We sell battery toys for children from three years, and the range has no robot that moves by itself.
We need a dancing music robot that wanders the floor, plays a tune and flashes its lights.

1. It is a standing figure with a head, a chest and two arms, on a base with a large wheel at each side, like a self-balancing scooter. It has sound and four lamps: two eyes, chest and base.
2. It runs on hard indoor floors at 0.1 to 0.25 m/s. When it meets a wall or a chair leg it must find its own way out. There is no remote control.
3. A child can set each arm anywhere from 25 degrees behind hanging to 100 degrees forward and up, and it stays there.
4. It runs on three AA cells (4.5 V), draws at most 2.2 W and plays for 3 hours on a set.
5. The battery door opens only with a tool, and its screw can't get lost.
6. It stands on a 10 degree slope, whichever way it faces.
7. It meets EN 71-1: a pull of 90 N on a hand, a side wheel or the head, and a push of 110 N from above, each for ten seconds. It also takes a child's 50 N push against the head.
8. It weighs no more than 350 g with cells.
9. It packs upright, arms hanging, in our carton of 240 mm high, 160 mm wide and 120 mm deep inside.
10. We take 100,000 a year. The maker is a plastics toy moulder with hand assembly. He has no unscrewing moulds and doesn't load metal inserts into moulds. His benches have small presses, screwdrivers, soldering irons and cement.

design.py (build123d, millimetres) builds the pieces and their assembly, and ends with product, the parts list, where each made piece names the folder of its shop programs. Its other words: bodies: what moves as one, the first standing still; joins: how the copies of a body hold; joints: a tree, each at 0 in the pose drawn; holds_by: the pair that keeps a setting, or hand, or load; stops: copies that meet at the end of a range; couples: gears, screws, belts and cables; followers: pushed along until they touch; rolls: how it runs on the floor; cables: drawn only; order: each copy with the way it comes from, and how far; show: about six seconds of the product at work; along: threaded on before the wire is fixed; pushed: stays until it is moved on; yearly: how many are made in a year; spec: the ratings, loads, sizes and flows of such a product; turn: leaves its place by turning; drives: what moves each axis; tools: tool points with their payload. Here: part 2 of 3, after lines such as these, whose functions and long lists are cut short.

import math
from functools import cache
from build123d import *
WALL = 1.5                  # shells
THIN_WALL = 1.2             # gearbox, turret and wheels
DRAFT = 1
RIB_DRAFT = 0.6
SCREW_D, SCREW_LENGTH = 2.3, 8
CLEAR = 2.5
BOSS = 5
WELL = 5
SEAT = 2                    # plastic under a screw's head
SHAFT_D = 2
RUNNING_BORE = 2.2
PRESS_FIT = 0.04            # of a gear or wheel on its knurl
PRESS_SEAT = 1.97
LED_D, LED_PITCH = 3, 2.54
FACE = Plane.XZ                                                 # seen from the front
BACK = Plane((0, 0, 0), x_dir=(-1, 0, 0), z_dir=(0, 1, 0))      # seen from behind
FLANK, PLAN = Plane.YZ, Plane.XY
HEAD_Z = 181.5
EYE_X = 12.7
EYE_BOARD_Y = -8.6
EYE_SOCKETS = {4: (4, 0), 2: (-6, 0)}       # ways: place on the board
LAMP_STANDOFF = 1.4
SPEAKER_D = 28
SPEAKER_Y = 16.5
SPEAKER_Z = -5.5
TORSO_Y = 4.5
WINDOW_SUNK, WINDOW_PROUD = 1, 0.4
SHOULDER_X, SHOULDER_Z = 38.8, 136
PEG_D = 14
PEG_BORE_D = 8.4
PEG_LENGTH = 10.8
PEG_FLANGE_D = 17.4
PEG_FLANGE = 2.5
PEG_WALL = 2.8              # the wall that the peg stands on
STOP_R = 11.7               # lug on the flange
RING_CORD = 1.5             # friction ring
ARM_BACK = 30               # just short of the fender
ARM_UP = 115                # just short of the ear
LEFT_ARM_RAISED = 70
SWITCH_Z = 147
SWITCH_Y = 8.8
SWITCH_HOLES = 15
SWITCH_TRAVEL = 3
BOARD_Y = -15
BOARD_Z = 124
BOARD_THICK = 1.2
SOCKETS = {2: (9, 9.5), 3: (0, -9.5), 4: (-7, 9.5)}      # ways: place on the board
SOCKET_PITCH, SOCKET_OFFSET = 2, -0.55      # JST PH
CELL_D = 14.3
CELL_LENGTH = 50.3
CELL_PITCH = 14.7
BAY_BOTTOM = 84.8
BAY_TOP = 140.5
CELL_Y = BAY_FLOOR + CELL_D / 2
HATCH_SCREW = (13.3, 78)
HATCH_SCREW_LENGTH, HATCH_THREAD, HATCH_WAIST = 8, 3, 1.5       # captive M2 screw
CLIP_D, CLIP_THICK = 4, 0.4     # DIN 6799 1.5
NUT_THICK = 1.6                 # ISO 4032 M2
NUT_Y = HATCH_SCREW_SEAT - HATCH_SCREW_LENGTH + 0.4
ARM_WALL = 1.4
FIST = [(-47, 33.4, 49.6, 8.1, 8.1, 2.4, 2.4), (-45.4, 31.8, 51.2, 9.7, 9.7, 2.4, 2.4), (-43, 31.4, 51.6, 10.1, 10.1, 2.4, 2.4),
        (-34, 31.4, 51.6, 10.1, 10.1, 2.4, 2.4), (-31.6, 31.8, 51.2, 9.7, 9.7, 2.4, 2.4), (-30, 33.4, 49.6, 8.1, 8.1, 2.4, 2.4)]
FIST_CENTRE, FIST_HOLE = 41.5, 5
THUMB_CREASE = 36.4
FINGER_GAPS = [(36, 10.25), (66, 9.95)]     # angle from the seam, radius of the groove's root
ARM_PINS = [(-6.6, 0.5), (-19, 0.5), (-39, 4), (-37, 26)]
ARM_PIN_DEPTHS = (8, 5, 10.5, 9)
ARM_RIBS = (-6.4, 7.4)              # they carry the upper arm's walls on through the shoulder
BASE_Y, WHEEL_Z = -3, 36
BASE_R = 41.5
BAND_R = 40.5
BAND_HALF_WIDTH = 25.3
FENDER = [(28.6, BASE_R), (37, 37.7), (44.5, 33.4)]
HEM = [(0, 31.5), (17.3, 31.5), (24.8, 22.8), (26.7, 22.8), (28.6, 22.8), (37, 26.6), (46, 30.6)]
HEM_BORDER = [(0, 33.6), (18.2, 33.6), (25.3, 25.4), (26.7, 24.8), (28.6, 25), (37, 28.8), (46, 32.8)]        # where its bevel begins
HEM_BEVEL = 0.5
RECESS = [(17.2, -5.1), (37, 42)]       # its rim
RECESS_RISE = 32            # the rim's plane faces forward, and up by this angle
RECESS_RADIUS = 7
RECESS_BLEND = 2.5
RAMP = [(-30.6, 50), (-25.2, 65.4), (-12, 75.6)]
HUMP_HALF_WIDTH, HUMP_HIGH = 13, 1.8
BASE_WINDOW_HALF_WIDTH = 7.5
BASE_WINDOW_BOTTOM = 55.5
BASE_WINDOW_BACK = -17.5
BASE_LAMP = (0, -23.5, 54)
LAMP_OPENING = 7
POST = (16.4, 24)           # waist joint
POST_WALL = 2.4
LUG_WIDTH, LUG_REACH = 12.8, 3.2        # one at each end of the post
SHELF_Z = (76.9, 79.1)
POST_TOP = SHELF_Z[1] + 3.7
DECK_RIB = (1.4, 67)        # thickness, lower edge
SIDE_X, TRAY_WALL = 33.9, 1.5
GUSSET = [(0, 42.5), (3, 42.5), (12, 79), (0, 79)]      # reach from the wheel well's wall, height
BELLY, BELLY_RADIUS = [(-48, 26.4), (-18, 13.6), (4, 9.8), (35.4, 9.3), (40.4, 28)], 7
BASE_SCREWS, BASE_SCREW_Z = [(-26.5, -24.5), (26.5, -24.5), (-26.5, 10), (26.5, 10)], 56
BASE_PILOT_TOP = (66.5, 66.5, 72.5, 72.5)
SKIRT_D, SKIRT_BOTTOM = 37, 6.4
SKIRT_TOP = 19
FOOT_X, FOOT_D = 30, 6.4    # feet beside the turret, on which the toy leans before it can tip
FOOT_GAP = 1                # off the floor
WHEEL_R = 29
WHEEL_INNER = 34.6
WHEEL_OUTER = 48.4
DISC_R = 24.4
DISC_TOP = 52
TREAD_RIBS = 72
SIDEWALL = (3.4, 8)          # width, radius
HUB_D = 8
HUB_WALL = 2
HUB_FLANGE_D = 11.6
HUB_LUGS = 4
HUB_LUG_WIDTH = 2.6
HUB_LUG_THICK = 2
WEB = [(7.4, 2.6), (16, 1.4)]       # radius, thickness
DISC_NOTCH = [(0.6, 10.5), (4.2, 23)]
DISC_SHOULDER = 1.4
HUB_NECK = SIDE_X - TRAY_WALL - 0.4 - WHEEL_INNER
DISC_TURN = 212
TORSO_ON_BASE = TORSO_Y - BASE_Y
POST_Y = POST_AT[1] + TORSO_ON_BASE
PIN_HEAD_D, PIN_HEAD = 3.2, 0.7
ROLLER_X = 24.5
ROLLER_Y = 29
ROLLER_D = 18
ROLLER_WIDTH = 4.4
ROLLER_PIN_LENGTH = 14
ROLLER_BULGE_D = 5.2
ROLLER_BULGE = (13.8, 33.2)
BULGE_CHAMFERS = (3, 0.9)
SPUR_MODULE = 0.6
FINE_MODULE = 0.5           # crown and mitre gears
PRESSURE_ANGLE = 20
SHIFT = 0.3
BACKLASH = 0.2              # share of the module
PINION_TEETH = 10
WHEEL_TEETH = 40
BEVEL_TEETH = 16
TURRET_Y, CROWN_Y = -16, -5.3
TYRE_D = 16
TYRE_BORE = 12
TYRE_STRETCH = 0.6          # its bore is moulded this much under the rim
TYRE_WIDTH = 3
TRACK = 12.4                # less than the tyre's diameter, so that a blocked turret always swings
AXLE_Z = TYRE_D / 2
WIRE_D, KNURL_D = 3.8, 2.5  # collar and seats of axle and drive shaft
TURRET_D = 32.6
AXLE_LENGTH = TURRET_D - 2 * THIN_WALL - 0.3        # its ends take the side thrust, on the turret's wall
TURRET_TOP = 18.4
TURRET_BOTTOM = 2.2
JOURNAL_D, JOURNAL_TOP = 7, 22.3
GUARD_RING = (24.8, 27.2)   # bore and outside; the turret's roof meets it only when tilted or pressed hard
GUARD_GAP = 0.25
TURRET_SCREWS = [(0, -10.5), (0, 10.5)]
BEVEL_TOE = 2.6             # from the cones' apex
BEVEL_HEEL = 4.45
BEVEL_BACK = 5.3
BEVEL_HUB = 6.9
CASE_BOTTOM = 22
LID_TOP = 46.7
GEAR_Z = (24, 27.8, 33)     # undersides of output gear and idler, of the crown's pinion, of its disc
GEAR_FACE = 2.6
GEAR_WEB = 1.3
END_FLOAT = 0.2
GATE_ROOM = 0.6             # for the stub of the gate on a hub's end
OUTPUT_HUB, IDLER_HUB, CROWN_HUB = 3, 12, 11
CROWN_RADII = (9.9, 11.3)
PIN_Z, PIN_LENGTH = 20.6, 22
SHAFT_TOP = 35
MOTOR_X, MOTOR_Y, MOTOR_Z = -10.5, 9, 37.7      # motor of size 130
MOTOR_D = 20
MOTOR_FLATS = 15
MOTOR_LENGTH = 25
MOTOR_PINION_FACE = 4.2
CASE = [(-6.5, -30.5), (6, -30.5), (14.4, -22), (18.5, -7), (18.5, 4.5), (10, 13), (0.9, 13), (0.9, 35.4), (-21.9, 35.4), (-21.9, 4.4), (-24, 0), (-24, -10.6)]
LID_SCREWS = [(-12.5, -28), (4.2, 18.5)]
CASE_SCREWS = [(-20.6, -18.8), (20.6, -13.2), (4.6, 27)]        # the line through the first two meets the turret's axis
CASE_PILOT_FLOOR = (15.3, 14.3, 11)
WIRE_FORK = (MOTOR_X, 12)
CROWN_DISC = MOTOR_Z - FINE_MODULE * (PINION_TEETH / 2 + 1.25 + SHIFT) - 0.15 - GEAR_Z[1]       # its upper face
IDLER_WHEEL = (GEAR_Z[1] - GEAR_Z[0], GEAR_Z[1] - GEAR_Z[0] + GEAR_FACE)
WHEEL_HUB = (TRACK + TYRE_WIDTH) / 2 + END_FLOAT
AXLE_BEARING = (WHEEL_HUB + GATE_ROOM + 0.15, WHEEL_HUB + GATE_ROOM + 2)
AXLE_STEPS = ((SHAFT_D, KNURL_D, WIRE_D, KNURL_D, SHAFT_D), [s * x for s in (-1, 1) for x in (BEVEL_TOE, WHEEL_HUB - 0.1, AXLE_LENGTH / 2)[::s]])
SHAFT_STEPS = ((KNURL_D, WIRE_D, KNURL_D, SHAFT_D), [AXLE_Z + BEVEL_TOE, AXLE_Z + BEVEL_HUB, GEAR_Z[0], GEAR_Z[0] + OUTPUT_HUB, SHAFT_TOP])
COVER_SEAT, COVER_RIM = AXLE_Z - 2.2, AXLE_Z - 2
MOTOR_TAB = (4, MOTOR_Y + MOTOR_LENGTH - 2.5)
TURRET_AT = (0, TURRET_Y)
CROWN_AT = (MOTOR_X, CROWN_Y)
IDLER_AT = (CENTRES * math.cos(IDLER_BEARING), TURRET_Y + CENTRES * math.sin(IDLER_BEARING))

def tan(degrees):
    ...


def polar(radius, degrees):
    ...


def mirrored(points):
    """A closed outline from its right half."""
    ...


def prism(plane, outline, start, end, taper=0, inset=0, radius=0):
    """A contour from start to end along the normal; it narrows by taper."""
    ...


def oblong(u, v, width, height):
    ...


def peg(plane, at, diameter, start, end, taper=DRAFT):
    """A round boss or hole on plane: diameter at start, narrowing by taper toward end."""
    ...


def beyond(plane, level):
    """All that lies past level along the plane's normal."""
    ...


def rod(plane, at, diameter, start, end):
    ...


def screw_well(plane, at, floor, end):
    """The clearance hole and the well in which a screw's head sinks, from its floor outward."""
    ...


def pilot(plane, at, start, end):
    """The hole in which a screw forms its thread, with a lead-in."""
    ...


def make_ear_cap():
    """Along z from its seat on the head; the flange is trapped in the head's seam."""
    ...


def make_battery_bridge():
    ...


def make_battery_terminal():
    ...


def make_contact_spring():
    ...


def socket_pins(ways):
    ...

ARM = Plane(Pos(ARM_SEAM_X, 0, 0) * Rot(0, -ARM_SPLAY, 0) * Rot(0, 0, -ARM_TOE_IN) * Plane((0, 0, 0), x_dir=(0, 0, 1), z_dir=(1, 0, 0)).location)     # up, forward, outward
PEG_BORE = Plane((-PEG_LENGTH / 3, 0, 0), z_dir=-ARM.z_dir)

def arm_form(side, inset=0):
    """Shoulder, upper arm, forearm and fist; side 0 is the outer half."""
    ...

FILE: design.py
def finger_gaps(side):
    gaps = []
    for angle, root in FINGER_GAPS:
        corners = [polar(root, angle), *(tuple(Vector(polar(root, angle)) + Vector(polar(2.2, angle + turn)))[:2] for turn in (58, -58))]
        across = Plane(ARM.from_local_coords((0, FIST_CENTRE, 0)), x_dir=ARM.y_dir, z_dir=ARM.x_dir)
        gaps.append(prism(across, [(u, v * (1 - 2 * side)) for u, v in corners], FIST[0][0] - 1, FIST[-1][0] + 1))
    return gaps


def thumb_creases():
    """A groove across each end of the fist's inner half."""
    return [prism(ARM, [(end + s * du, THUMB_CREASE + dv) for du, dv in ((-0.4, 0), (0.2, -0.7), (0.2, 0.7))], 0, -12) for end, s in ((FIST[0][0], -1), (FIST[-1][0], 1))]


def fist_hole():
    return Solid.make_cylinder(FIST_HOLE / 2, 24, Plane(ARM.from_local_coords((FIST[0][0] - 3, FIST_CENTRE, 0)), z_dir=ARM.x_dir))


def shoulder_peg():
    """Peg with a flange that the torso closes round. The lug on the flange swings through the lower half of a turn, from the rear rib to the front one."""
    end = PEG_LENGTH + PEG_FLANGE
    with BuildPart() as pin:
        with BuildSketch():
            Polygon((0.5, 0), (0.5, PEG_D / 2), (-PEG_LENGTH, PEG_D / 2), (-PEG_LENGTH, PEG_FLANGE_D / 2), (-end, PEG_FLANGE_D / 2), (-end, 0), align=None)
        revolve(axis=Axis.X)
        with BuildSketch(Plane.XY.rotated((ARM_UP - 180, 0, 0))):
            Polygon((-PEG_LENGTH, PEG_D / 2), (-PEG_LENGTH, STOP_R), (-end, STOP_R), (-end, PEG_D / 2), align=None)
        revolve(axis=Axis.X, revolution_arc=180 - ARM_UP - ARM_BACK)
    return pin.part


@cache
def arm_half(side):
    """The halves are located by pins and cemented all round their seam, which closes the arm into a tube."""
    way = 1 - 2 * side
    with BuildPart() as room:
        add(arm_form(side, ARM_WALL))
        add(prism(FLANK, oblong(0, 0, 30, 30), 0, PEG_WALL), mode=Mode.SUBTRACT)
        add([prism(ARM, oblong(-0.3, across, 25, 0.9), -2 * way, 16 * way, -0.5) for across in ARM_RIBS], mode=Mode.SUBTRACT)
        add([peg(ARM, at, 4 if side else 2.02, -2 * way, 16 * way, -RIB_DRAFT) for at in ARM_PINS], mode=Mode.SUBTRACT)
    with BuildPart() as shell:
        add(arm_form(side))
        add(room.part, mode=Mode.SUBTRACT)
        add(beyond(ARM if side else ARM.reverse(), 0), mode=Mode.SUBTRACT)
        add([*finger_gaps(side), fist_hole()], mode=Mode.SUBTRACT)
        if side:
            add(thumb_creases(), mode=Mode.SUBTRACT)
            add(shoulder_peg())
            add(peg(PEG_BORE, (0, 0), PEG_BORE_D + 0.3, -8.4, PEG_LENGTH + PEG_FLANGE), mode=Mode.SUBTRACT)
            add([peg(ARM, at, 2.15, 0.5, -depth, 0.5) for at, depth in zip(ARM_PINS, ARM_PIN_DEPTHS)], mode=Mode.SUBTRACT)
        else:
            add([peg(ARM, at, 2.05, 0, -2.6, 0.5) + peg(ARM, at, 1.99, -2.6, -3, 40) for at in ARM_PINS])
    return shell.part


def right_hand(shape):
    with BuildPart() as piece:
        add(shape)
        mirror(about=Plane.YZ, mode=Mode.REPLACE)
    return piece.part


def make_left_arm_outer():
    return arm_half(0)


def make_left_arm_inner():
    return arm_half(1)


def make_right_arm_outer():
    return right_hand(arm_half(0))


def make_right_arm_inner():
    return right_hand(arm_half(1))


# ---------------------------------------------------------------- base
def deck_profile(inset, radial=0):
    """Half outline of the base across the wheels' axis, as a face on the plan: x across, y the radius. A band stands proud along each fender."""
    (x0, r0), (x1, r1), (x2, r2) = FENDER
    over, slanted = 1.5 * (inset > 0), inset * 1.13
    middle = [(BAND_HALF_WIDTH + inset / 3, BAND_R - inset), (BAND_HALF_WIDTH + 1.4 + inset / 3, BASE_R - inset)]
    crease, tip = (x0 - inset / 4, r0 - inset), (x2 + over, r2 - slanted - 0.58 * over)
    top = [Vector(x, r + radial) for x, r in (*middle, crease, (x1, r1 - slanted), tip)]
    edges = []
    for s in (1, -1):
        p = [Vector(s * v.X, v.Y) for v in top]
        edges += [*(Edge.make_line(a, b) for a, b in zip(p[:-3], p[1:-2])), Edge.make_three_point_arc(*p[-3:]), Edge.make_line(p[-1], (p[-1].X, 0))]
    return Face(Wire([*edges, Edge.make_line(top[0], (-top[0].X, top[0].Y)), Edge.make_line((-tip[0], 0), (tip[0], 0))]))


def ramp(inset, half_width):
    """What stays standing in the recess of the front."""
    centre = Edge.make_three_point_arc(*RAMP).arc_center
    return rod(FLANK, (centre.X, centre.Y), 2 * ((Vector(RAMP[0]) - centre).length - inset), -half_width, half_width)


def recess(inset):
    """The hollow in the front of the base."""
    rim, depth = Plane((0, 0, WHEEL_Z), x_dir=(1, 0, 0), z_dir=(0, *polar(1, 180 - RECESS_RISE))).offset(BASE_R), 22
    return prism(rim, mirrored(RECESS), -depth, 3, -RECESS_RISE, depth * tan(RECESS_RISE) - inset, RECESS_RADIUS + inset)


def hump(inset):
    """The floor of the recess, with the hump that carries the window."""
    centre = Edge.make_three_point_arc(*RAMP).arc_center
    radius, side = (Vector(RAMP[0]) - centre).length - inset, HUMP_HALF_WIDTH - inset / 2
    profile = mirrored([(side, radius), (side + 2.2, radius - HUMP_HIGH), (30, radius - HUMP_HIGH), (30, 0)])
    floor = Solid.revolve(Face(Wire.make_polygon([(x, centre.X - r, centre.Y) for x, r in profile])), 140, Axis((0, centre.X, centre.Y), (-1, 0, 0)))
    return floor.rotate(Axis((0, centre.X, centre.Y), (1, 0, 0)), 20)


@cache
def deck_form(inset=0):
    """A barrel about the wheels' axis with conical fenders, and straight skirts below the axis."""
    lift, drop = Pos(0, 0, WHEEL_Z), 16 + inset
    barrel = Solid.revolve(lift * deck_profile(inset), 180, Axis((0, 0, WHEEL_Z), (1, 0, 0)))
    skirt = Solid.make_loft([(lift * deck_profile(inset)).outer_wire(), (Pos(0, 0, WHEEL_Z - drop) * deck_profile(inset, drop * tan(DRAFT))).outer_wire()], True)
    with BuildPart() as form:
        add(barrel)
        add(recess(inset), mode=Mode.SUBTRACT)
        if not inset:
            fillet(form.edges(Select.LAST).filter_by(lambda edge: math.hypot(edge.center().Y, edge.center().Z - WHEEL_Z) > BAND_R - 0.01), RECESS_BLEND)
        add(hump(inset * 1.4) & barrel)
        add([skirt, skirt.rotate(Axis.Z, 180)])
    return form.part


def below_hem(line=HEM):
    return prism(FACE, mirrored([*line, (60, line[-1][1]), (60, 0), (0, 0)]), -70, 70)


def hem_bevels():
    """Wedges that bevel the hem at the front and at the rear."""
    radii, sections = (BAND_R, BAND_R, BAND_R, BASE_R, *(r for x, r in FENDER[:2]), FENDER[2][1] - 0.9), []
    for (x0, z0), (x1, z1), r in zip(HEM, HEM_BORDER, radii):
        low, high = (Vector(x, r + (WHEEL_Z - z) * tan(DRAFT) - sunk, z) for x, z, sunk in ((x0, z0, HEM_BEVEL), (x1, z1, 0)))
        sections.append([low + (low - high) / 5, high + (high - low) / 3, low + (low - high) / 5 + Vector(0, 3, 0)])
    wires = [Wire.make_polygon([(s * p.X, p.Y, p.Z) for p in corners]) for s in (-1, 1) for corners in sections[1:][::s]]
    wedge = Solid.make_loft(wires, True)
    return [wedge, wedge.rotate(Axis.Z, 180)]


def fender_ends(inset=0):
    return [beyond(Plane((s * (FENDER[-1][0] - 0.1 - inset), 0, WHEEL_Z - 8), z_dir=(s, 0, tan(RIB_DRAFT))), 0) for s in (1, -1)]


def base_window_prism(grow):
    """Its lower edge is level and its upper edge plumb, so that the seat draws with the base."""
    width = 2 * (BASE_WINDOW_HALF_WIDTH + grow)
    front = prism(FACE, oblong(0, BASE_WINDOW_BOTTOM - grow + 15, width, 30), 10, 40, 0, 0, 1.6)
    return front & prism(PLAN, oblong(0, BASE_WINDOW_BACK + grow - 15, width + 0.2, 30), 50, 80, 0, 0, 1.6)


def lug_windows():
    """The steel that forms the undersides of the post's lugs comes up through these."""
    return [prism(PLAN, oblong(0, POST_Y + s * (POST[1] + LUG_REACH + 0.1) / 2, LUG_WIDTH + 0.1, LUG_REACH + 0.4), SHELF_Z[1] + 0.1, 66, -DRAFT) for s in (1, -1)]


def lamp_opening():
    return peg(PLAN, BASE_LAMP[:2], LAMP_OPENING, BASE_LAMP[2], 75, 0.5)


def hub_seats():
    """Half bearings of the side wheels' hubs."""
    return [rod(FLANK, (0, WHEEL_Z), HUB_D + 0.4, s * 30, s * 36) for s in (1, -1)]


def make_upper_base():
    with BuildPart() as room:
        add(deck_form(WALL))
        # Walls of the wheel wells with a gusset over each hub, screw bosses, and ribs that spread the waist's moment over the deck
        add([prism(PLAN, oblong(s * (SIDE_X - 0.7), 0, 1.3, 100), WHEEL_Z, 80, -0.5) for s in (1, -1)], mode=Mode.SUBTRACT)
        for s in (1, -1):
            gusset = prism(FACE, [(s * (SIDE_X - 0.7 - reach), z) for reach, z in GUSSET], -2, 2)
            add(gusset & prism(PLAN, oblong(0, 0, 2 * SIDE_X, THIN_WALL), WHEEL_Z, 80, -0.5), mode=Mode.SUBTRACT)
        add([peg(PLAN, at, BOSS, BASE_SCREW_Z, 80, -RIB_DRAFT) for at in BASE_SCREWS], mode=Mode.SUBTRACT)
        add([prism(PLAN, oblong(s * (POST[0] - DECK_RIB[0]) / 2, 0, DECK_RIB[0], 60), DECK_RIB[1], 80, -RIB_DRAFT) for s in (1, -1)], mode=Mode.SUBTRACT)
    with BuildPart() as shell:
        add(deck_form())
        # Waist post: each half of the torso slides under one of its lugs, and the base's plug passes up through it
        add(prism(PLAN, oblong(0, POST_Y, *POST), 72, POST_TOP, RIB_DRAFT))
        add(prism(PLAN, oblong(0, POST_Y, LUG_WIDTH, POST[1] + 2 * LUG_REACH), SHELF_Z[1] + 0.1, POST_TOP, DRAFT))
        # Two ribs stand behind the hatch's nut and take the screwdriver's push
        for s in (1, -1):
            add(prism(PLAN, oblong(s * 1.9 - HATCH_SCREW[0], TORSO_ON_BASE + NUT_Y - 3.1, WALL, 6), 72, HATCH_SCREW[1] + 2, RIB_DRAFT))
        add(room.part, mode=Mode.SUBTRACT)
        add([below_hem(), *fender_ends()], mode=Mode.SUBTRACT)
        add(hem_bevels(), mode=Mode.SUBTRACT)
        add(base_window_prism(0.15) - ramp(WINDOW_SUNK, 20), mode=Mode.SUBTRACT)
        add([prism(PLAN, oblong(0, POST_Y, *POST), 70, POST_TOP + 1, RIB_DRAFT, POST_WALL, 1.5), *lug_windows(), *hub_seats(), lamp_opening()], mode=Mode.SUBTRACT)
        add([pilot(PLAN, at, BASE_SCREW_Z, top) for at, top in zip(BASE_SCREWS, BASE_PILOT_TOP)], mode=Mode.SUBTRACT)
    return shell.part


def make_base_window():
    with BuildPart() as window:
        add(base_window_prism(0) & ramp(-WINDOW_PROUD, 20))
        add(ramp(WINDOW_SUNK - 0.03, 21), mode=Mode.SUBTRACT)
    return window.part


@cache
def tray_form(inset=0):
    """The lower base stands inside the skirts of the upper one."""
    end, corner = BAND_R - WALL - 0.15, 37.2
    plan = mirrored([(29.6, -end), (SIDE_X, -corner), (SIDE_X, corner), (29.6, end)])
    with BuildPart() as form:
        add(prism(FLANK, [*BELLY, (BELLY[-1][0], 60), (BELLY[0][0], 60)], -40, 40, 0, inset, BELLY_RADIUS - inset))
        add(prism(PLAN, plan, WHEEL_Z + inset, 0, DRAFT, inset), mode=Mode.INTERSECT)
    return form.part


def roller_pocket(x, grow):
    radius = ROLLER_D / 2 + 0.7 + grow
    arch = rod(FLANK, (ROLLER_Y, ROLLER_D / 2), 2 * radius, x - 6, x + 6) + prism(FLANK, [(ROLLER_Y + s * (radius + z * 0.02), ROLLER_D / 2 - z) for s, z in ((-1, 0), (-1, 9), (1, 9), (1, 0))], x - 6, x + 6)
    return arch & prism(PLAN, oblong(x, ROLLER_Y, ROLLER_WIDTH + 0.7 + 2 * grow, 30), 0, 24, RIB_DRAFT)


def make_lower_base():
    with BuildPart() as room:
        add(tray_form(TRAY_WALL))
        # Collar round the turret, ribbed bosses of the gearbox and housings of the rollers
        add(peg(PLAN, TURRET_AT, SKIRT_D - 0.4, SKIRT_TOP, 5, -DRAFT), mode=Mode.SUBTRACT)
        for at in CASE_SCREWS:
            web = oblong(2, 0, 4, BOSS - 1.4) if at[1] < 0 else oblong(0, 0, 1, 13)
            add([peg(PLAN, at, BOSS, CASE_BOTTOM, 5, -DRAFT), prism(facing(at, TURRET_AT), web, SKIRT_TOP, 5, -RIB_DRAFT)], mode=Mode.SUBTRACT)
        for s in (1, -1):
            add(roller_pocket(s * ROLLER_X, THIN_WALL), mode=Mode.SUBTRACT)
            add(prism(PLAN, oblong(s * (ROLLER_BULGE[0] + BULGE_CHAMFERS[0] + 10), ROLLER_Y, 20, ROLLER_BULGE_D - 0.8), ROLLER_D / 2 + 2.6, 5, -DRAFT), mode=Mode.SUBTRACT)
        # Webs tie the screws' tubes to the walls that hold the side wheels
        add([prism(PLAN, oblong(math.copysign(SIDE_X - 3, x), y, 4, THIN_WALL), WHEEL_Z - 1, 5, -0.5) for x, y in BASE_SCREWS], mode=Mode.SUBTRACT)
        # The feet are cored from above
        add([peg(PLAN, (s * FOOT_X, TURRET_Y), FOOT_D - 2 * TRAY_WALL, 16, FOOT_GAP + TRAY_WALL) for s in (1, -1)])
    with BuildPart() as shell:
        add(tray_form())
        add(peg(PLAN, TURRET_AT, SKIRT_D, 21, SKIRT_BOTTOM))
        fillet(shell.edges().filter_by(GeomType.CIRCLE).group_by(Axis.Z)[0], 1)
        add([peg(PLAN, (s * FOOT_X, TURRET_Y), FOOT_D, 16, FOOT_GAP) for s in (1, -1)])
        fillet(shell.edges().filter_by(GeomType.CIRCLE).group_by(Axis.Z)[0], 2)
        add([roller_bulge(s) for s in (1, -1)])
        add(room.part, mode=Mode.SUBTRACT)
        add([peg(PLAN, at, WELL + 2.4, BASE_SCREW_Z, 20, -RIB_DRAFT) + (peg(PLAN, at, WELL + 3.15, 20, 5, -RIB_DRAFT) & tray_form(TRAY_WALL / 2)) for at in BASE_SCREWS])
        add([*(peg(PLAN, TURRET_AT, TURRET_D + 1.2, SKIRT_TOP, end, -RIB_DRAFT) for end in (0, 30)), *hub_seats()], mode=Mode.SUBTRACT)
        add([cut for at in BASE_SCREWS for cut in screw_well(PLAN.reverse(), (at[0], -at[1]), SEAT - BASE_SCREW_Z, 0)], mode=Mode.SUBTRACT)
        add([pilot(PLAN, at, CASE_BOTTOM, floor) for at, floor in zip(CASE_SCREWS, CASE_PILOT_FLOOR)], mode=Mode.SUBTRACT)
        for s in (1, -1):
            add([roller_pocket(s * ROLLER_X, 0), roller_pin_hole(s)], mode=Mode.SUBTRACT)
    return shell.part


def roller_bulge(s):
    """The seat of a roller's pin under the belly, chamfered at both ends."""
    (inner, outer), axis, bottom = ROLLER_BULGE, ROLLER_D / 2, (ROLLER_D - ROLLER_BULGE_D) / 2
    body = rod(FLANK, (ROLLER_Y, axis), ROLLER_BULGE_D, s * inner, s * outer) + prism(PLAN, oblong(s * (inner + outer) / 2, ROLLER_Y, outer - inner, ROLLER_BULGE_D), axis, axis + 1.6)
    ends = [(inner + BULGE_CHAMFERS[0] + 1, bottom - 1), (outer - BULGE_CHAMFERS[1] - 1, bottom - 1), (outer + 5, bottom + BULGE_CHAMFERS[1] + 5), (inner - 3, bottom + BULGE_CHAMFERS[0] + 3)]
    return body & prism(FACE, [(s * x, z) for x, z in ends], -40, 0)


def roller_pin_hole(s):
    """With a flat seat for the pin's head in the side wall."""
    at, seat, mouth = (ROLLER_Y, ROLLER_D / 2), ROLLER_BULGE[1], 36
    return rod(FLANK, at, PRESS_SEAT, s * (seat - ROLLER_PIN_LENGTH - 0.5), s * mouth) + peg(FLANK, at, PIN_HEAD_D + 0.4, s * seat, s * mouth, -DRAFT)


def hub_windows():
    """The steel that forms the faces of the hub's lugs comes down through these."""
    with BuildPart() as windows:
        window = prism(PLAN, oblong(HUB_FLANGE_D / 2 - 0.8, 0, 2.2, HUB_LUG_WIDTH + 0.3), HUB_NECK, WEB[0][1] + 0.5, -DRAFT)
        with PolarLocations(0, HUB_LUGS):
            add(window)
    return windows.solids()


def make_side_wheel():
    """Along z from its inner face: a ribbed rim on a web, and a hub that turns between the halves of the base, held by its lugs."""
    width, end = WHEEL_OUTER - WHEEL_INNER, HUB_NECK - HUB_LUG_THICK - 0.1
    bore, top = HUB_D / 2 - HUB_WALL, WHEEL_R - width * tan(DRAFT)
    with BuildPart() as wheel:
        with BuildSketch(Plane.XZ):
            with BuildLine():
                Polyline((top, width - SIDEWALL[0]), (WHEEL_R, 0), (HUB_D / 2 + 2, 0), (HUB_D / 2 + 1.8, -0.45), (HUB_D / 2, -0.45), (HUB_D / 2 - 0.06, end),
                         (0, end), (0, end + 1.4), (bore - 0.2, end + 1.4), (bore - 0.1, WEB[0][1]), *WEB, (DISC_R - 0.8, WEB[1][1]),
                         (DISC_R - 0.6, width - DISC_SHOULDER), (DISC_R + 0.1, width - DISC_SHOULDER), (DISC_R + 0.15, width), (DISC_R + 1, width))
                RadiusArc((DISC_R + 1, width), (top, width - SIDEWALL[0]), SIDEWALL[1])
            make_face()
        revolve(axis=Axis.Z)
        # The rim is cored from the inner face
        with BuildSketch(Plane.XZ):
            Polygon((DISC_R + 0.4, -1), (WHEEL_R - 1.5, -1), (top - 1.6, width - 3.2), (DISC_R + 0.7, width - 3.2), align=None)
        revolve(axis=Axis.Z, mode=Mode.SUBTRACT)
        with PolarLocations(0, HUB_LUGS):
            add(prism(PLAN, oblong((HUB_FLANGE_D / 2 + bore + 0.3) / 2, 0, HUB_FLANGE_D / 2 - bore - 0.3, HUB_LUG_WIDTH), HUB_NECK, HUB_NECK - HUB_LUG_THICK, DRAFT))
        add(hub_windows(), mode=Mode.SUBTRACT)
        groove = prism(PLAN, oblong(WHEEL_R + 0.6, 0, 2, 0.9), -0.5, width, -DRAFT)
        with PolarLocations(0, TREAD_RIBS):
            add(groove, mode=Mode.SUBTRACT)
    return wheel.part


def disc_dome(edge, top, radius):
    arc = Edge.make_three_point_arc((-radius, 0, edge), (0, 0, top), (radius, 0, edge)).trim(0.5, 1)
    return Solid.revolve(Face(Wire([arc, *Wire.make_polygon([(radius, 0, edge), (radius, 0, -5), (0, 0, -5), (0, 0, top)], close=False).edges()])), 360, Axis.Z)


def make_wheel_disc():
    """Along z from the wheel's outer face: a dome with a raised, three times notched field."""
    rise = DISC_TOP - WHEEL_OUTER
    with BuildPart() as field:
        add(disc_dome(0.9, rise, DISC_R) & peg(PLAN, (0, 0), 2 * DISC_R - 4.6, 0, rise + 1, 45))
        with PolarLocations(0, 3):
            add(prism(PLAN, mirrored(DISC_NOTCH), 0, rise + 1, -10), mode=Mode.SUBTRACT)
    with BuildPart() as disc:
        add(disc_dome(0, rise - 0.8, DISC_R + 0.1) & peg(PLAN, (0, 0), 2 * DISC_R - 0.1, -DISC_SHOULDER, rise, RIB_DRAFT))
        add(field.part)
        # Spigot that locates in the rim
        add(peg(PLAN, (0, 0), 2 * DISC_R - 1.5, -DISC_SHOULDER, -3.6))
        add(disc_dome(-1.2, rise - 2, DISC_R) & peg(PLAN, (0, 0), 2 * DISC_R - 3.8, -4, rise, DRAFT), mode=Mode.SUBTRACT)
    return disc.part


def make_roller():
    half, rim = ROLLER_WIDTH / 2, ROLLER_D / 2
    with BuildPart() as roller:
        with BuildSketch(Plane.XZ) as profile:
            upper = [(RUNNING_BORE / 2, 0), (RUNNING_BORE / 2 + 0.03, half), (2.3, half), (2.5, 0.7), (rim - 1.7, 0.7), (rim - 1.5, half - 0.2), (rim - 0.1, half - 0.2), (rim, 0)]
            Polygon(*upper, *((r, -z) for r, z in reversed(upper) if z), align=None)
            fillet([v for v in profile.vertices() if abs(v.X - rim + 0.1) < 1e-6], 0.7)
        revolve(axis=Axis.Z)
    return roller.part


def pin_profile():
    """Wire of the shafts' diameter, pointed for pressing in; the head lies below z = 0."""
    r, head = SHAFT_D / 2, PIN_HEAD_D / 2
    return [(0, -PIN_HEAD), (head - 0.2, -PIN_HEAD), (head, 0.2 - PIN_HEAD), (head, 0), (r, 0), (r, ROLLER_PIN_LENGTH - 0.4), (r - 0.25, ROLLER_PIN_LENGTH), (0, ROLLER_PIN_LENGTH)]


def headed(profile):
    with BuildPart() as pin:
        with BuildSketch(Plane.XZ):
            Polygon(*profile, align=None)
        revolve(axis=Axis.Z)
    return pin.part


def make_roller_pin():
    return headed(pin_profile())


# ---------------------------------------------------------------- gears
def involute(angle):
    return math.tan(angle) - angle


def half_tooth(module, teeth, shift, radius):
    """Half the angle that a tooth spans at a radius, in degrees."""
    pitch, pressure = module * teeth / 2, math.radians(PRESSURE_ANGLE)
    thick = module * (math.pi / 2 + 2 * shift * math.tan(pressure) - BACKLASH / 2)
    return math.degrees(thick / (2 * pitch) + involute(pressure) - involute(math.acos(min(1, pitch * math.cos(pressure) / radius))))


def toothed(teeth, flank):
    """A wheel's outline from one flank: (radius, half angle) at the root, and at three places on the involute."""
    edges = []
    for k in range(teeth):
        at = lambda i, way, k=k: polar(flank[i][0], 360 * k / teeth + way * flank[i][1])
        for way in (-1, 1):
            edges += [Edge.make_line(at(0, way), at(1, way)), Edge.make_three_point_arc(at(1, way), at(2, way), at(3, way))]
        edges += [Edge.make_line(at(3, -1), at(3, 1)), Edge.make_line(at(0, 1), at(0, -1, k + 1))]
    return Face(Wire(edges))


def flank_of(module, teeth, shift):
    pitch = module * teeth / 2
    root, tip = pitch + module * (shift - 1.25), pitch + module * (shift + 1) - 0.05 * (shift > 0)
    start = max(pitch * math.cos(math.radians(PRESSURE_ANGLE)), root + 0.1)
    return [(r, half_tooth(module, teeth, shift, r)) for r in (root, start, (start + tip) / 2, tip)]


def spur(module, teeth, shift, start, end):
    return Solid.extrude(Pos(0, 0, start) * toothed(teeth, flank_of(module, teeth, shift)), (0, 0, end - start))


def spur_wheel(start):
    """A wheel of the spur stages, dished from above down to its web."""
    dish = peg(PLAN, (0, 0), SPUR_MODULE * (WHEEL_TEETH - 8), start + GEAR_WEB, start + GEAR_FACE + 0.2, -5)
    return spur(SPUR_MODULE, WHEEL_TEETH, -SHIFT, start, start + GEAR_FACE) - dish


def gear_bore(diameter, mouth, end):
    """A bore with a lead-in at the end by which its shaft enters."""
    way = 1 if end > mouth else -1
    return [rod(PLAN, (0, 0), diameter, mouth - way, end + way), peg(PLAN, (0, 0), diameter + 0.5, mouth - way * 0.01, mouth + way * 0.3, 45)]


def make_motor_pinion():
    with BuildPart() as pinion:
        add(spur(FINE_MODULE, PINION_TEETH, SHIFT, 0, MOTOR_PINION_FACE))
        add(gear_bore(SHAFT_D - PRESS_FIT, 0, MOTOR_PINION_FACE), mode=Mode.SUBTRACT)
    return pinion.part

def crown_tooth():
    """At each radius the tooth is the rack that fits the motor's pinion there."""
    sections, ratio = [], WHEEL_TEETH / PINION_TEETH
    for radius in CROWN_RADII:
        rolling = radius / ratio
        slope = math.tan(math.acos(FINE_MODULE * PINION_TEETH / 2 * math.cos(math.radians(PRESSURE_ANGLE)) / rolling))
        half = math.pi * radius / WHEEL_TEETH - rolling * math.radians(half_tooth(FINE_MODULE, PINION_TEETH, SHIFT, rolling)) - FINE_MODULE * BACKLASH * 0.7
        axis, tip = MOTOR_Z - GEAR_Z[1], FINE_MODULE * (PINION_TEETH / 2 + SHIFT - 0.9)
        tip = max(tip, rolling - (half - 0.11) / slope)
        levels = [(half + (depth - rolling) * slope, axis - depth) for depth in (axis - CROWN_DISC + 0.02, tip)]
        sections.append(Wire.make_polygon([(radius, y, z) for y, z in mirrored(levels)]))
    return Solid.make_loft(sections, True)


def make_crown_gear():
    """From the underside of its pinion."""
    with BuildPart() as gear:
        add(spur(SPUR_MODULE, PINION_TEETH, SHIFT, 0, GEAR_Z[2] - GEAR_Z[1]))
        add([peg(PLAN, (0, 0), 2 * CROWN_RADII[1] + 0.3, GEAR_Z[2] - GEAR_Z[1], CROWN_DISC), peg(PLAN, (0, 0), 4.4, CROWN_DISC, CROWN_HUB)])
        with PolarLocations(0, WHEEL_TEETH):
            add(crown_tooth())
        add(gear_bore(RUNNING_BORE, 0, CROWN_HUB), mode=Mode.SUBTRACT)
    return gear.part


def make_idler_gear():
    """From the underside of its pinion; the long hub keeps it upright on its pin."""
    with BuildPart() as gear:
        add([spur(SPUR_MODULE, PINION_TEETH, SHIFT, 0, IDLER_WHEEL[0]), spur_wheel(IDLER_WHEEL[0])])
        add(peg(PLAN, (0, 0), 5, IDLER_WHEEL[0] + GEAR_WEB, IDLER_HUB))
        add(gear_bore(RUNNING_BORE, 0, IDLER_HUB), mode=Mode.SUBTRACT)
    return gear.part


def make_output_gear():
    """From the face that stops on the drive shaft's shoulder."""
    with BuildPart() as gear:
        add(spur_wheel(END_FLOAT))
        add([peg(PLAN, (0, 0), 5, 1, OUTPUT_HUB), peg(PLAN, (0, 0), JOURNAL_D, 0.3, 0)])
        add(gear_bore(KNURL_D - PRESS_FIT, 0, OUTPUT_HUB), mode=Mode.SUBTRACT)
    return gear.part


def mitre(back):
    """Mitre teeth on a disc that ends at back, their cone's apex at the origin; the flanks are those of the spur wheel on the back cone."""
    cone, virtual = FINE_MODULE * BEVEL_TEETH / math.sqrt(2), BEVEL_TEETH * math.sqrt(2)
    flank = [(math.tan(math.pi / 4 + math.atan((r - cone) / cone)), angle * math.sqrt(2)) for r, angle in flank_of(FINE_MODULE, virtual, 0)]
    with BuildPart() as teeth:
        add(Solid.make_loft([(Pos(0, 0, z) * toothed(BEVEL_TEETH, [(z * slope, angle) for slope, angle in flank])).outer_wire() for z in (BEVEL_TOE, BEVEL_HEEL)], True))
        add(peg(PLAN, (0, 0), FINE_MODULE * (BEVEL_TEETH + 1.3), BEVEL_HEEL + 1, BEVEL_TOE - 1), mode=Mode.INTERSECT)
        add(peg(PLAN, (0, 0), FINE_MODULE * (BEVEL_TEETH + 1.4), BEVEL_HEEL, back))
    return teeth.part


def make_bevel_gear():
    with BuildPart() as gear:
        add([mitre(BEVEL_BACK), peg(PLAN, (0, 0), 5.8, BEVEL_BACK, BEVEL_HUB)])
        add(gear_bore(KNURL_D - PRESS_FIT, BEVEL_HUB, BEVEL_TOE), mode=Mode.SUBTRACT)
    return gear.part


# ---------------------------------------------------------------- turret, about its axis on the floor
def stepped_profile(diameters, places):
    """A shaft that is thickest between its ends: each gear or wheel goes on from its own end and stops on a shoulder."""
    points, sides, edge = [(0, places[0])], (0, *diameters, 0), 0.2
    for before, d, after, start, end in zip(sides, diameters, sides[2:], places, places[1:]):
        points += [(d / 2 - edge, start), (d / 2, start + edge)] if before < d else [(d / 2, start)]
        points += [(d / 2, end - edge), (d / 2 - edge, end)] if after < d else [(d / 2, end)]
    return [*points, (0, places[-1])]


def make_drive_shaft():
    return headed(stepped_profile(*SHAFT_STEPS))


def make_axle():
    return headed(stepped_profile(*AXLE_STEPS))


def turret_wheel(hub):
    """Along z from the middle of the axle; a ridge keeps the tyre on."""
    inner, middle, outer, rim = (TRACK - TYRE_WIDTH) / 2, TRACK / 2, (TRACK + TYRE_WIDTH) / 2, TYRE_BORE / 2
    with BuildPart() as wheel:
        with BuildSketch(Plane.XZ):
            Polygon((0, inner), (rim - 0.02, inner), (rim, middle - 0.8), (rim + 0.5, middle), (rim, middle + 0.8), (rim - 0.02, outer),
                    (rim - 1.1, outer), (rim - 1.2, inner + GEAR_WEB), (2.6, inner + GEAR_WEB), (2.5, WHEEL_HUB), (0, WHEEL_HUB), align=None)
        revolve(axis=Axis.Z)
        add(hub)
        add(gear_bore(KNURL_D - PRESS_FIT, BEVEL_TOE, WHEEL_HUB), mode=Mode.SUBTRACT)
    return wheel.part


def make_geared_wheel():
    return turret_wheel(mitre((TRACK - TYRE_WIDTH) / 2))


def make_drive_wheel():
    return turret_wheel(peg(PLAN, (0, 0), 4.6, (TRACK - TYRE_WIDTH) / 2, BEVEL_TOE))


def make_tyre():
    half, bore = TYRE_WIDTH / 2, (TYRE_BORE - TYRE_STRETCH) / 2
    with BuildPart() as tyre:
        with BuildSketch(Plane.XZ) as profile:
            Polygon((bore, -half), (TYRE_D / 2, -half), (TYRE_D / 2, half), (bore, half), (bore, 0.8), (bore + 0.5, 0), (bore, -0.8), align=None)
            fillet(profile.vertices().group_by(Axis.X)[-1], 0.6)
        revolve(axis=Axis.Z)
    return tyre.part


def axle_bearings(start, end, width, reach=0):
    inner, outer = AXLE_BEARING[0] - reach, AXLE_BEARING[1]
    return [prism(PLAN, oblong(s * (inner + outer) / 2, 0, outer - inner - 0.1, width), start, end, -0.5) for s in (1, -1)]


def axle_way():
    return rod(FLANK, (0, AXLE_Z), RUNNING_BORE, -AXLE_LENGTH / 2, AXLE_LENGTH / 2)


def make_turret():
    roof = TURRET_TOP - THIN_WALL
    with BuildPart() as cup:
        add(peg(PLAN, (0, 0), TURRET_D, AXLE_Z, TURRET_TOP))
        fillet(cup.edges().sort_by(Axis.Z)[-1], 1)
        add(peg(PLAN, (0, 0), TURRET_D - 2 * THIN_WALL, AXLE_Z - 0.1, roof), mode=Mode.SUBTRACT)
        # Journal
        add(peg(PLAN, (0, 0), JOURNAL_D, TURRET_TOP, JOURNAL_TOP, 0.5))
        chamfer(cup.edges().sort_by(Axis.Z)[-1], 0.4)
        add([peg(PLAN, (0, 0), 6.4, AXLE_Z + BEVEL_HUB + 0.1, roof + 0.1, -DRAFT), *axle_bearings(AXLE_Z, roof + 0.1, 11)])
        add([peg(PLAN, at, BOSS, AXLE_Z - 0.8, roof + 0.1, -DRAFT) for at in TURRET_SCREWS])
        add([peg(PLAN, (0, 0), WIRE_D + 0.2, JOURNAL_TOP, AXLE_Z + 4, -0.3), axle_way(), *(pilot(PLAN, at, AXLE_Z - 0.8, roof) for at in TURRET_SCREWS)], mode=Mode.SUBTRACT)
    return cup.part


def cover_form(inset):
    rim = TURRET_D / 2 - inset
    outline = [(0, TURRET_BOTTOM + inset), (6.5, TURRET_BOTTOM + inset), (rim - 0.05, COVER_RIM + inset * 0.6), (rim, AXLE_Z + inset), (0, AXLE_Z + inset)]
    return Solid.revolve(Face(Wire.make_polygon([(r, 0, z) for r, z in outline])), 360, Axis.Z)


def make_turret_cover():
    with BuildPart() as room:
        add(cover_form(THIN_WALL - 0.1))
        add([*axle_bearings(AXLE_Z, 2, 8, 0.3), *(peg(PLAN, at, BOSS + 2.4, AXLE_Z, 2, -DRAFT) for at in TURRET_SCREWS)], mode=Mode.SUBTRACT)
    with BuildPart() as dish:
        add(cover_form(0))
        add(room.part, mode=Mode.SUBTRACT)
        add([prism(PLAN, oblong(s * TRACK / 2, 0, 2 * AXLE_BEARING[0] - TRACK, TYRE_D + 0.6), 2, AXLE_Z + 0.1, -0.5, 0, 0.6) for s in (1, -1)], mode=Mode.SUBTRACT)
        add([axle_way(), *(cut for u, v in TURRET_SCREWS for cut in screw_well(PLAN.reverse(), (u, v), -COVER_SEAT, 0))], mode=Mode.SUBTRACT)
        add([peg(PLAN, at, BOSS + 0.15, AXLE_Z - 0.8, AXLE_Z + 0.1, -5) for at in TURRET_SCREWS], mode=Mode.SUBTRACT)
    return dish.part


# ---------------------------------------------------------------- gearbox, in the base's coordinates
def case_form(end, inset):
    way = 1 if end > MOTOR_Z else -1
    return prism(PLAN, CASE, MOTOR_Z - way * inset, end - way * inset, DRAFT, inset, 1.7 - inset)


def motor_cradle(end):
    """The wall that takes the motor's boss and stops short of the idler, and ribs on the motor's flat."""
    way = 1 if end > MOTOR_Z else -1
    front = prism(PLAN, oblong(MOTOR_X - 5, MOTOR_Y - 0.8, 20.6, 1.1), MOTOR_Z, end, -0.5)
    return [front, *(prism(PLAN, oblong(MOTOR_X, MOTOR_Y + along, 23, 1.1), MOTOR_Z + way * (MOTOR_FLATS / 2 + 0.02), end, -0.5) for along in (8, 19))]


def motor_seats():
    at = (MOTOR_X, MOTOR_Z)
    return [rod(FACE, at, 6.1, -MOTOR_Y - 1, 2 - MOTOR_Y), rod(FACE, at, 10.1, -MOTOR_Y - MOTOR_LENGTH - 3, 1 - MOTOR_Y - MOTOR_LENGTH)]


def facing(at, target):
    """The plan about a point, with x toward another."""
    return Plane((*at, 0), x_dir=Vector(target) - Vector(at), z_dir=(0, 0, 1))


def lug(at, start, end, width=BOSS):
    """An ear on the gearbox's wall."""
    wall = Wire.make_polygon(CASE).closest_points(at)[0]
    return peg(PLAN, at, width, start, end) + prism(facing(at, wall), oblong(2.4, 0, 4.8, width - 1), start, end, DRAFT)


def pin_hole(at, diameter, mouth, end):
    way = 1 if end > mouth else -1
    return rod(PLAN, at, diameter, mouth - way * 0.1, end) + peg(PLAN, at, diameter + 0.8, mouth - way * 0.1, mouth + way * 0.4, 45)


def make_gearbox_case():
    floor, web = CASE_BOTTOM + THIN_WALL, GEAR_Z[0] - END_FLOAT
    seats = ((IDLER_AT, GEAR_Z[0] - 0.05), (CROWN_AT, GEAR_Z[1] - 0.05))
    with BuildPart() as room:
        add(case_form(CASE_BOTTOM, THIN_WALL))
        add(motor_cradle(CASE_BOTTOM), mode=Mode.SUBTRACT)
        add([peg(PLAN, TURRET_AT, JOURNAL_D + 3, web, floor - 1, -DRAFT), *(peg(PLAN, at, 4, top, floor - 1, -DRAFT) for at, top in seats)], mode=Mode.SUBTRACT)
    with BuildPart() as case:
        add(case_form(CASE_BOTTOM, 0))
        add([lug(at, MOTOR_Z, MOTOR_Z - 8) for at in LID_SCREWS] + [lug(at, MOTOR_Z, CASE_BOTTOM - 1, BOSS + 2.8) for at in CASE_SCREWS])
        # Under the floor: the collar that stands on the turret, the seats of the gear pins and the guard ring
        add([peg(PLAN, TURRET_AT, JOURNAL_D + 3.4, CASE_BOTTOM + 0.1, TURRET_TOP), *(peg(PLAN, at, 4.4, CASE_BOTTOM + 0.1, PIN_Z - 1) for at, top in seats)])
        add(peg(PLAN, TURRET_AT, GUARD_RING[1], TURRET_TOP + GUARD_GAP, CASE_BOTTOM + 0.1, -DRAFT) - peg(PLAN, TURRET_AT, GUARD_RING[0], TURRET_TOP, CASE_BOTTOM + 0.1))
        add(room.part, mode=Mode.SUBTRACT)
        add([peg(PLAN, TURRET_AT, JOURNAL_D + 0.25, TURRET_TOP - 0.1, web - THIN_WALL, 0.5), peg(PLAN, TURRET_AT, JOURNAL_D + 0.9, TURRET_TOP - 0.01, TURRET_TOP + 0.4, 45)], mode=Mode.SUBTRACT)
        # The drive shaft has its own bearing right under the output gear
        add([pin_hole(TURRET_AT, WIRE_D + 0.2, web - THIN_WALL, web + 0.1), *motor_seats()], mode=Mode.SUBTRACT)
        add([pin_hole(at, PRESS_SEAT, top, PIN_Z) for at, top in seats] + [pilot(PLAN, at, MOTOR_Z, MOTOR_Z - 9) for at in LID_SCREWS], mode=Mode.SUBTRACT)
        add([cut for at in CASE_SCREWS for cut in (*screw_well(PLAN, at, CASE_BOTTOM + SEAT, MOTOR_Z + 1), peg(PLAN, at, BOSS + 0.15, CASE_BOTTOM, 20, -5))], mode=Mode.SUBTRACT)
    return case.part


def make_gearbox_lid():
    roof, lamp = LID_TOP - THIN_WALL, BASE_LAMP[:2]
    # Place, foot, bore and its end
    bosses = [(TURRET_AT, GEAR_Z[0] + OUTPUT_HUB + GATE_ROOM + END_FLOAT, RUNNING_BORE, SHAFT_TOP + 0.5),
              *((at, top + END_FLOAT, SHAFT_D + 0.05, PIN_Z + PIN_LENGTH + END_FLOAT) for at, top in ((IDLER_AT, GEAR_Z[0] + IDLER_HUB + GATE_ROOM), (CROWN_AT, GEAR_Z[1] + CROWN_HUB)))]
    with BuildPart() as room:
        add(case_form(LID_TOP, THIN_WALL))
        add(motor_cradle(LID_TOP), mode=Mode.SUBTRACT)
    with BuildPart() as lid:
        add(case_form(LID_TOP, 0))
        add([lug(at, MOTOR_Z, MOTOR_Z + SEAT) for at in LID_SCREWS])
        add(room.part, mode=Mode.SUBTRACT)
        add([peg(PLAN, at, 4.2, foot, roof + 0.1, -0.5) for at, foot, bore, end in bosses])
        # Two tongues locate the lid in the case
        for x, y, w, d in ((0, CASE[0][1] + THIN_WALL + 0.65, 8, 1), (CASE[3][0] - THIN_WALL - 0.65, -1, 1, 6)):
            add(prism(PLAN, oblong(x, y, w, d), MOTOR_Z - 1.5, MOTOR_Z, -0.5))
            add(prism(PLAN, oblong(x, y, w, d), MOTOR_Z, roof + 0.1, -0.5, -0.3))
        add([pin_hole(at, bore, foot, end) for at, foot, bore, end in bosses], mode=Mode.SUBTRACT)
        add([peg(PLAN, at, RUNNING_BORE, LID_TOP + 0.1, end + THIN_WALL, 0.5) for at, foot, bore, end in bosses], mode=Mode.SUBTRACT)
        add([*motor_seats(), *(rod(PLAN, at, CLEAR, MOTOR_Z - 1, MOTOR_Z + 3) for at in LID_SCREWS)], mode=Mode.SUBTRACT)
        add(prism(PLAN, oblong(MOTOR_X, MOTOR_TAB[1], 2 * MOTOR_TAB[0] + 5, 4), roof - 0.2, LID_TOP + 1, 0, 0, 1), mode=Mode.SUBTRACT)
        # Split post of the base's lamp, and the fork that pinches the three wires ahead of their solder joints
        add(peg(PLAN, lamp, LED_D + 3.2, LID_TOP, BASE_LAMP[2] + 1))
        add([peg(PLAN, lamp, LED_D + 0.9, BASE_LAMP[2], BASE_LAMP[2] + 2, -DRAFT), prism(PLAN, oblong(*lamp, 8, 2.2), LID_TOP, BASE_LAMP[2] + 2, -RIB_DRAFT)], mode=Mode.SUBTRACT)
        add([prism(PLAN, oblong(WIRE_FORK[0] + s * 1.8, WIRE_FORK[1], 1.3, 4), LID_TOP, LID_TOP + 3, DRAFT) for s in (1, -1)])
    return lid.part


def pan_screw(diameter, length, pointed):
    head, high = (1.9 * diameter, 0.83 * diameter) if pointed else (2 * diameter, 0.8 * diameter)
    tip = (0.25, 0.8 * diameter) if pointed else (diameter / 2 - 0.25, 0.25)
    with BuildPart() as screw:
        with BuildSketch(Plane.XZ):
            with BuildLine():
                Polyline((head / 2, high * 0.5), (head / 2, 0), (diameter / 2, 0), (diameter / 2, tip[1] - length), (tip[0], -length), (0, -length), (0, high), (head * 0.3, high))
                RadiusArc((head * 0.3, high), (head / 2, high * 0.5), high * 0.6)
            make_face()
        revolve(axis=Axis.Z)
        with BuildSketch(Plane.XZ):
            Polygon((-head * 0.29, high + 0.1), (-0.3, high - 1.1), (0.3, high - 1.1), (head * 0.29, high + 0.1), align=None)
        wing = extrude(amount=0.25, both=True, mode=Mode.PRIVATE)
        with PolarLocations(0, 2, angular_range=180):
            add(wing, mode=Mode.SUBTRACT)
    return screw.part


def make_hatch_screw():
    """A captive screw: its waist slides in the retaining ring, which its thread cannot pass."""
    with BuildPart() as screw:
        add(pan_screw(2, HATCH_SCREW_LENGTH, False))
        with BuildSketch():
            Circle(1.5)
            Circle(HATCH_WAIST / 2, mode=Mode.SUBTRACT)
        extrude(amount=HATCH_THREAD - HATCH_SCREW_LENGTH, mode=Mode.SUBTRACT)
    return screw.part


def make_retaining_ring():
    with BuildPart() as ring:
        with BuildSketch():
            Circle(CLIP_D / 2)
            Circle(HATCH_WAIST / 2, mode=Mode.SUBTRACT)
            Rectangle(CLIP_D, 0.85 * HATCH_WAIST, align=(Align.MIN, Align.CENTER), mode=Mode.SUBTRACT)
        extrude(amount=CLIP_THICK)
    return ring.part


def make_nut():
    with BuildPart() as nut:
        with BuildSketch():
            RegularPolygon(2, 6, major_radius=False)
            Circle(1, mode=Mode.SUBTRACT)
        extrude(amount=NUT_THICK)
    return nut.part


def make_gear_pin():
    with BuildPart() as pin:
        Cylinder(SHAFT_D / 2, PIN_LENGTH, align=(Align.CENTER, Align.CENTER, Align.MIN))
        chamfer(pin.edges().filter_by(GeomType.CIRCLE), 0.2)
    return pin.part


def make_friction_ring():
    with BuildPart() as ring:
        Torus((PEG_D + RING_CORD) / 2, RING_CORD / 2)
    return ring.part


def make_cell():
    with BuildPart() as cell:
        Cylinder(CELL_D / 2, CELL_LENGTH - 1.2, align=(Align.CENTER, Align.CENTER, Align.MIN))
        chamfer(cell.edges().filter_by(GeomType.CIRCLE), 0.4)
        Cylinder(2.55, CELL_LENGTH, align=(Align.CENTER, Align.CENTER, Align.MIN))
    return cell.part


def make_lamp():
    with BuildPart() as lamp:
        Cylinder(LED_D / 2, 5.16, align=(Align.CENTER, Align.CENTER, Align.MIN))
        fillet(lamp.edges().sort_by(Axis.Z)[-1], 1.4)
        Cylinder(1.9, 1, align=(Align.CENTER, Align.CENTER, Align.MIN))
        with GridLocations(LED_PITCH, 0, 2, 1):
            Box(0.5, 0.5, 4, align=(Align.CENTER, Align.CENTER, Align.MAX))
    return lamp.part


def make_motor():
    """The shaft points along z from the front face; the terminals stand on the end cap, toward y."""
    with BuildPart() as can:
        with BuildSketch():
            Circle(MOTOR_D / 2)
            Rectangle(MOTOR_D, MOTOR_FLATS, mode=Mode.INTERSECT)
        extrude(amount=-MOTOR_LENGTH)
        add([rod(PLAN, (0, 0), 6, 0, 1.6), rod(PLAN, (0, 0), 10, -MOTOR_LENGTH, -MOTOR_LENGTH - 2)])
        with Locations(*((s * MOTOR_TAB[0], MOTOR_FLATS / 2 + 1.6, MOTOR_Y - MOTOR_TAB[1]) for s in (1, -1))):
            Box(2, 3.4, 0.4)
        add(rod(PLAN, (0, 0), SHAFT_D + 0.06, 2, -MOTOR_LENGTH - 1), mode=Mode.SUBTRACT)
    return can.part


def make_motor_shaft():
    with BuildPart() as shaft:
        add(rod(PLAN, (0, 0), SHAFT_D, -MOTOR_LENGTH - 0.9, 9.5))
        chamfer(shaft.edges().sort_by(Axis.Z)[-1], 0.2)
    return shaft.part


def make_motor_capacitor():
    """A ceramic disc on two leads, whose ends lie on z = 0."""
    with BuildPart() as capacitor:
        add(rod(FACE, (0, 6.5), 5, -1.1, 1.1))
        fillet(capacitor.edges().filter_by(GeomType.CIRCLE), 0.9)
        for s in (1, -1):
            with BuildSketch(FACE):
                Polygon(*((s * x, z) for x, z in ((MOTOR_TAB[0] - 0.25, 0), (MOTOR_TAB[0] + 0.25, 0), (MOTOR_TAB[0] + 0.25, 2.6), (1, 5.8), (0.65, 5.45), (MOTOR_TAB[0] - 0.25, 2.4))), align=None)
            extrude(amount=0.25, both=True)
    return capacitor.part


def make_speaker():
    """It faces -z."""
    with BuildPart() as speaker:
        with BuildSketch(Plane.XZ):
            Polygon((0, 0.6), (SPEAKER_D / 2 - 1.5, 0.6), (SPEAKER_D / 2 - 1.5, 0), (SPEAKER_D / 2, 0), (SPEAKER_D / 2, 2.2), (11, 2.2), (7, 3.2), (6.5, 3.2), (6.5, 5.2), (0, 5.2), align=None)
        revolve(axis=Axis.Z)
        with Locations((-3, -11.5, 2.4), (3, -11.5, 2.4)):
            Box(2.4, 2.4, 0.8)
    return speaker.part


def make_switch():
    """A slide switch with mounting ears; its slider points along z from the ears' face."""
    with BuildPart() as switch:
        with BuildSketch():
            Rectangle(SWITCH_HOLES + 4.4, 7.2)
            with GridLocations(SWITCH_HOLES, 0, 2, 1):
                Circle(1.1, mode=Mode.SUBTRACT)
        extrude(amount=-0.5)
        Box(10.6, 5.8, 5, align=(Align.CENTER, Align.CENTER, Align.MAX))
        with Locations((0, 0, -5)), GridLocations(3, 0, 3, 1):
            Box(0.4, 1.6, 2.6, align=(Align.CENTER, Align.CENTER, Align.MAX))
        Box(3 + SWITCH_TRAVEL, 3.1, 1.2, align=(Align.CENTER, Align.CENTER, Align.MAX), mode=Mode.SUBTRACT)
        with Locations((0, 0, -0.5)):
            Box(6.4 + SWITCH_TRAVEL, 4.1, 2.1, align=(Align.CENTER, Align.CENTER, Align.MAX), mode=Mode.SUBTRACT)
    return switch.part


def make_switch_slider():
    with BuildPart() as slider:
        with Locations((0, 0, -0.55)):
            Box(6, 4, 2, align=(Align.CENTER, Align.CENTER, Align.MAX))
            Box(3, 3, 8.5, align=(Align.CENTER, Align.CENTER, Align.MIN))
    return slider.part


def make_socket(ways):
    """JST PH header with its key slot, standing on z = 0 about the middle of its pins."""
    with BuildPart() as socket:
        with Locations((0, SOCKET_OFFSET, 0)):
            Box(SOCKET_PITCH * ways + 1.9, 4.5, 6, align=(Align.CENTER, Align.CENTER, Align.MIN))
        with Locations((0, SOCKET_OFFSET, 1.5)):
            Box(SOCKET_PITCH * ways + 0.9, 3.5, 5, align=(Align.CENTER, Align.CENTER, Align.MIN), mode=Mode.SUBTRACT)
            Box(1.6, 3, 5, align=(Align.CENTER, Align.MIN, Align.MIN), mode=Mode.SUBTRACT)
        with Locations(*socket_pins(ways)):
            Box(0.5, 0.5, 3, align=(Align.CENTER, Align.CENTER, Align.MAX))
    return socket.part


def make_plug(ways):
    with BuildPart() as plug:
        with Locations((0, SOCKET_OFFSET, 1.5)):
            Box(SOCKET_PITCH * ways + 0.94, 3.54, 5, align=(Align.CENTER, Align.CENTER, Align.MIN))
            Box(1.5, 2.25, 5, align=(Align.CENTER, Align.MIN, Align.MIN))
        with Locations((0, SOCKET_OFFSET, 6)):
            Box(SOCKET_PITCH * ways + 1.8, 4.5, 2, align=(Align.CENTER, Align.CENTER, Align.MIN))
    return plug.part


# ---------------------------------------------------------------- places
HEAD, TORSO, BASE = Pos(0, 0, HEAD_Z), Pos(0, TORSO_Y, 0), Pos(0, BASE_Y, 0)
TURRET = BASE * Pos(*TURRET_AT, 0)
LEFT_ARM = TORSO * Pos(SHOULDER_X, 0, SHOULDER_Z) * Rot(-LEFT_ARM_RAISED, 0, 0)
RIGHT_ARM = TORSO * Pos(-SHOULDER_X, 0, SHOULDER_Z)
BOARD = TORSO * BACK.location * Pos(0, BOARD_Z, BOARD_Y)
SWITCH = TORSO * BACK.location * Pos(0, SWITCH_Z, SWITCH_Y)
SPEAKER = HEAD * Pos(0, SPEAKER_Y, SPEAKER_Z) * Rot(90, 0, 0) * Rot(0, 0, 180)
MOTOR = BASE * Pos(MOTOR_X, MOTOR_Y, MOTOR_Z) * Rot(90, 0, 0)
AXLE = TURRET * Pos(0, 0, AXLE_Z) * Rot(0, 90, 0)
EYE_BOARD = HEAD * BACK.location * Pos(0, 0, EYE_BOARD_Y)
BOARD_LAMPS = [board * Pos(x, 0, -LAMP_STANDOFF) * Rot(180, 0, 0) for board, x in ((EYE_BOARD, -EYE_X), (EYE_BOARD, EYE_X), (BOARD, 0))]
# Name: ways, and the place of the socket
CONNECTORS = {name: (ways, board * Pos(*sockets[ways], BOARD_THICK)) for name, ways, board, sockets in (
    ("Supply", 2, BOARD, SOCKETS), ("Base", 3, BOARD, SOCKETS), ("Head", 4, BOARD, SOCKETS), ("Eye", 4, EYE_BOARD, EYE_SOCKETS), ("Speaker", 2, EYE_BOARD, EYE_SOCKETS))}
FLOOR_LAMP = BASE * Pos(*BASE_LAMP)
FIST_AT = ARM.from_local_coords((FIST[-1][0], FIST_CENTRE, 0))
CELLS = [(-CELL_PITCH, True), (0, False), (CELL_PITCH, True)]       # place, plus pole up


def outward(s):
    return Rot(0, 90 * s, 0)


def in_bay(x, top, lift=0):
    """On an end wall of the bay, z toward the cells."""
    return TORSO * Pos(x, CELL_Y, BAY_TOP if top else BAY_BOTTOM) * Rot(0, 180 * top, 0) * Pos(0, 0, lift)


def meshing(centre, teeth, turn, mate_centre, mate_teeth):
    """The turn at which a gear's teeth fall into the gaps of its driver's."""
    toward = math.degrees(math.atan2(mate_centre[1] - centre[1], mate_centre[0] - centre[0]))
    return toward + 180 - 180 / mate_teeth + (toward - turn) * teeth / mate_teeth


CROWN_TURN = 180 / WHEEL_TEETH
IDLER_TURN = meshing(CROWN_AT, PINION_TEETH, CROWN_TURN, IDLER_AT, WHEEL_TEETH)
OUTPUT_TURN = meshing(IDLER_AT, PINION_TEETH, IDLER_TURN, TURRET_AT, WHEEL_TEETH)

if __name__ == "__main__":
    screw, short_screw = pan_screw(SCREW_D, SCREW_LENGTH, True), pan_screw(2, 5, True)
    ear_cap, side_wheel, wheel_disc, roller, roller_pin = make_ear_cap(), make_side_wheel(), make_wheel_disc(), make_roller(), make_roller_pin()
    tyre, gear_pin, friction_ring, lamp, cell = make_tyre(), make_gear_pin(), make_friction_ring(), make_lamp(), make_cell()
    bridge, terminal, contact_spring = make_battery_bridge(), make_battery_terminal(), make_contact_spring()
    sockets, plugs = ({name: place * make(ways) for name, (ways, place) in CONNECTORS.items()} for make in (make_socket, make_plug))
    assembly = Compound(children=[
        BASE * make_lower_base(),  # Lower base-1
        BASE * make_upper_base(),  # Upper base-1
        BASE * make_base_window(),  # Base window-1
        *[BASE * Pos(s * WHEEL_INNER, 0, WHEEL_Z) * outward(s) * side_wheel for s in (1, -1)],  # Side wheel
        *[BASE * Pos(s * WHEEL_OUTER, 0, WHEEL_Z) * outward(s) * Rot(0, 0, -DISC_TURN) * wheel_disc for s in (1, -1)],  # Wheel disc
        *[BASE * Pos(s * ROLLER_X, ROLLER_Y, ROLLER_D / 2) * outward(s) * roller for s in (1, -1)],  # Roller
        *[BASE * Pos(s * ROLLER_BULGE[1], ROLLER_Y, ROLLER_D / 2) * outward(-s) * roller_pin for s in (1, -1)],  # Roller pin
        BASE * make_gearbox_case(),  # Gearbox case-1
        BASE * make_gearbox_lid(),  # Gearbox lid-1
        MOTOR * make_motor(),  # Motor-1
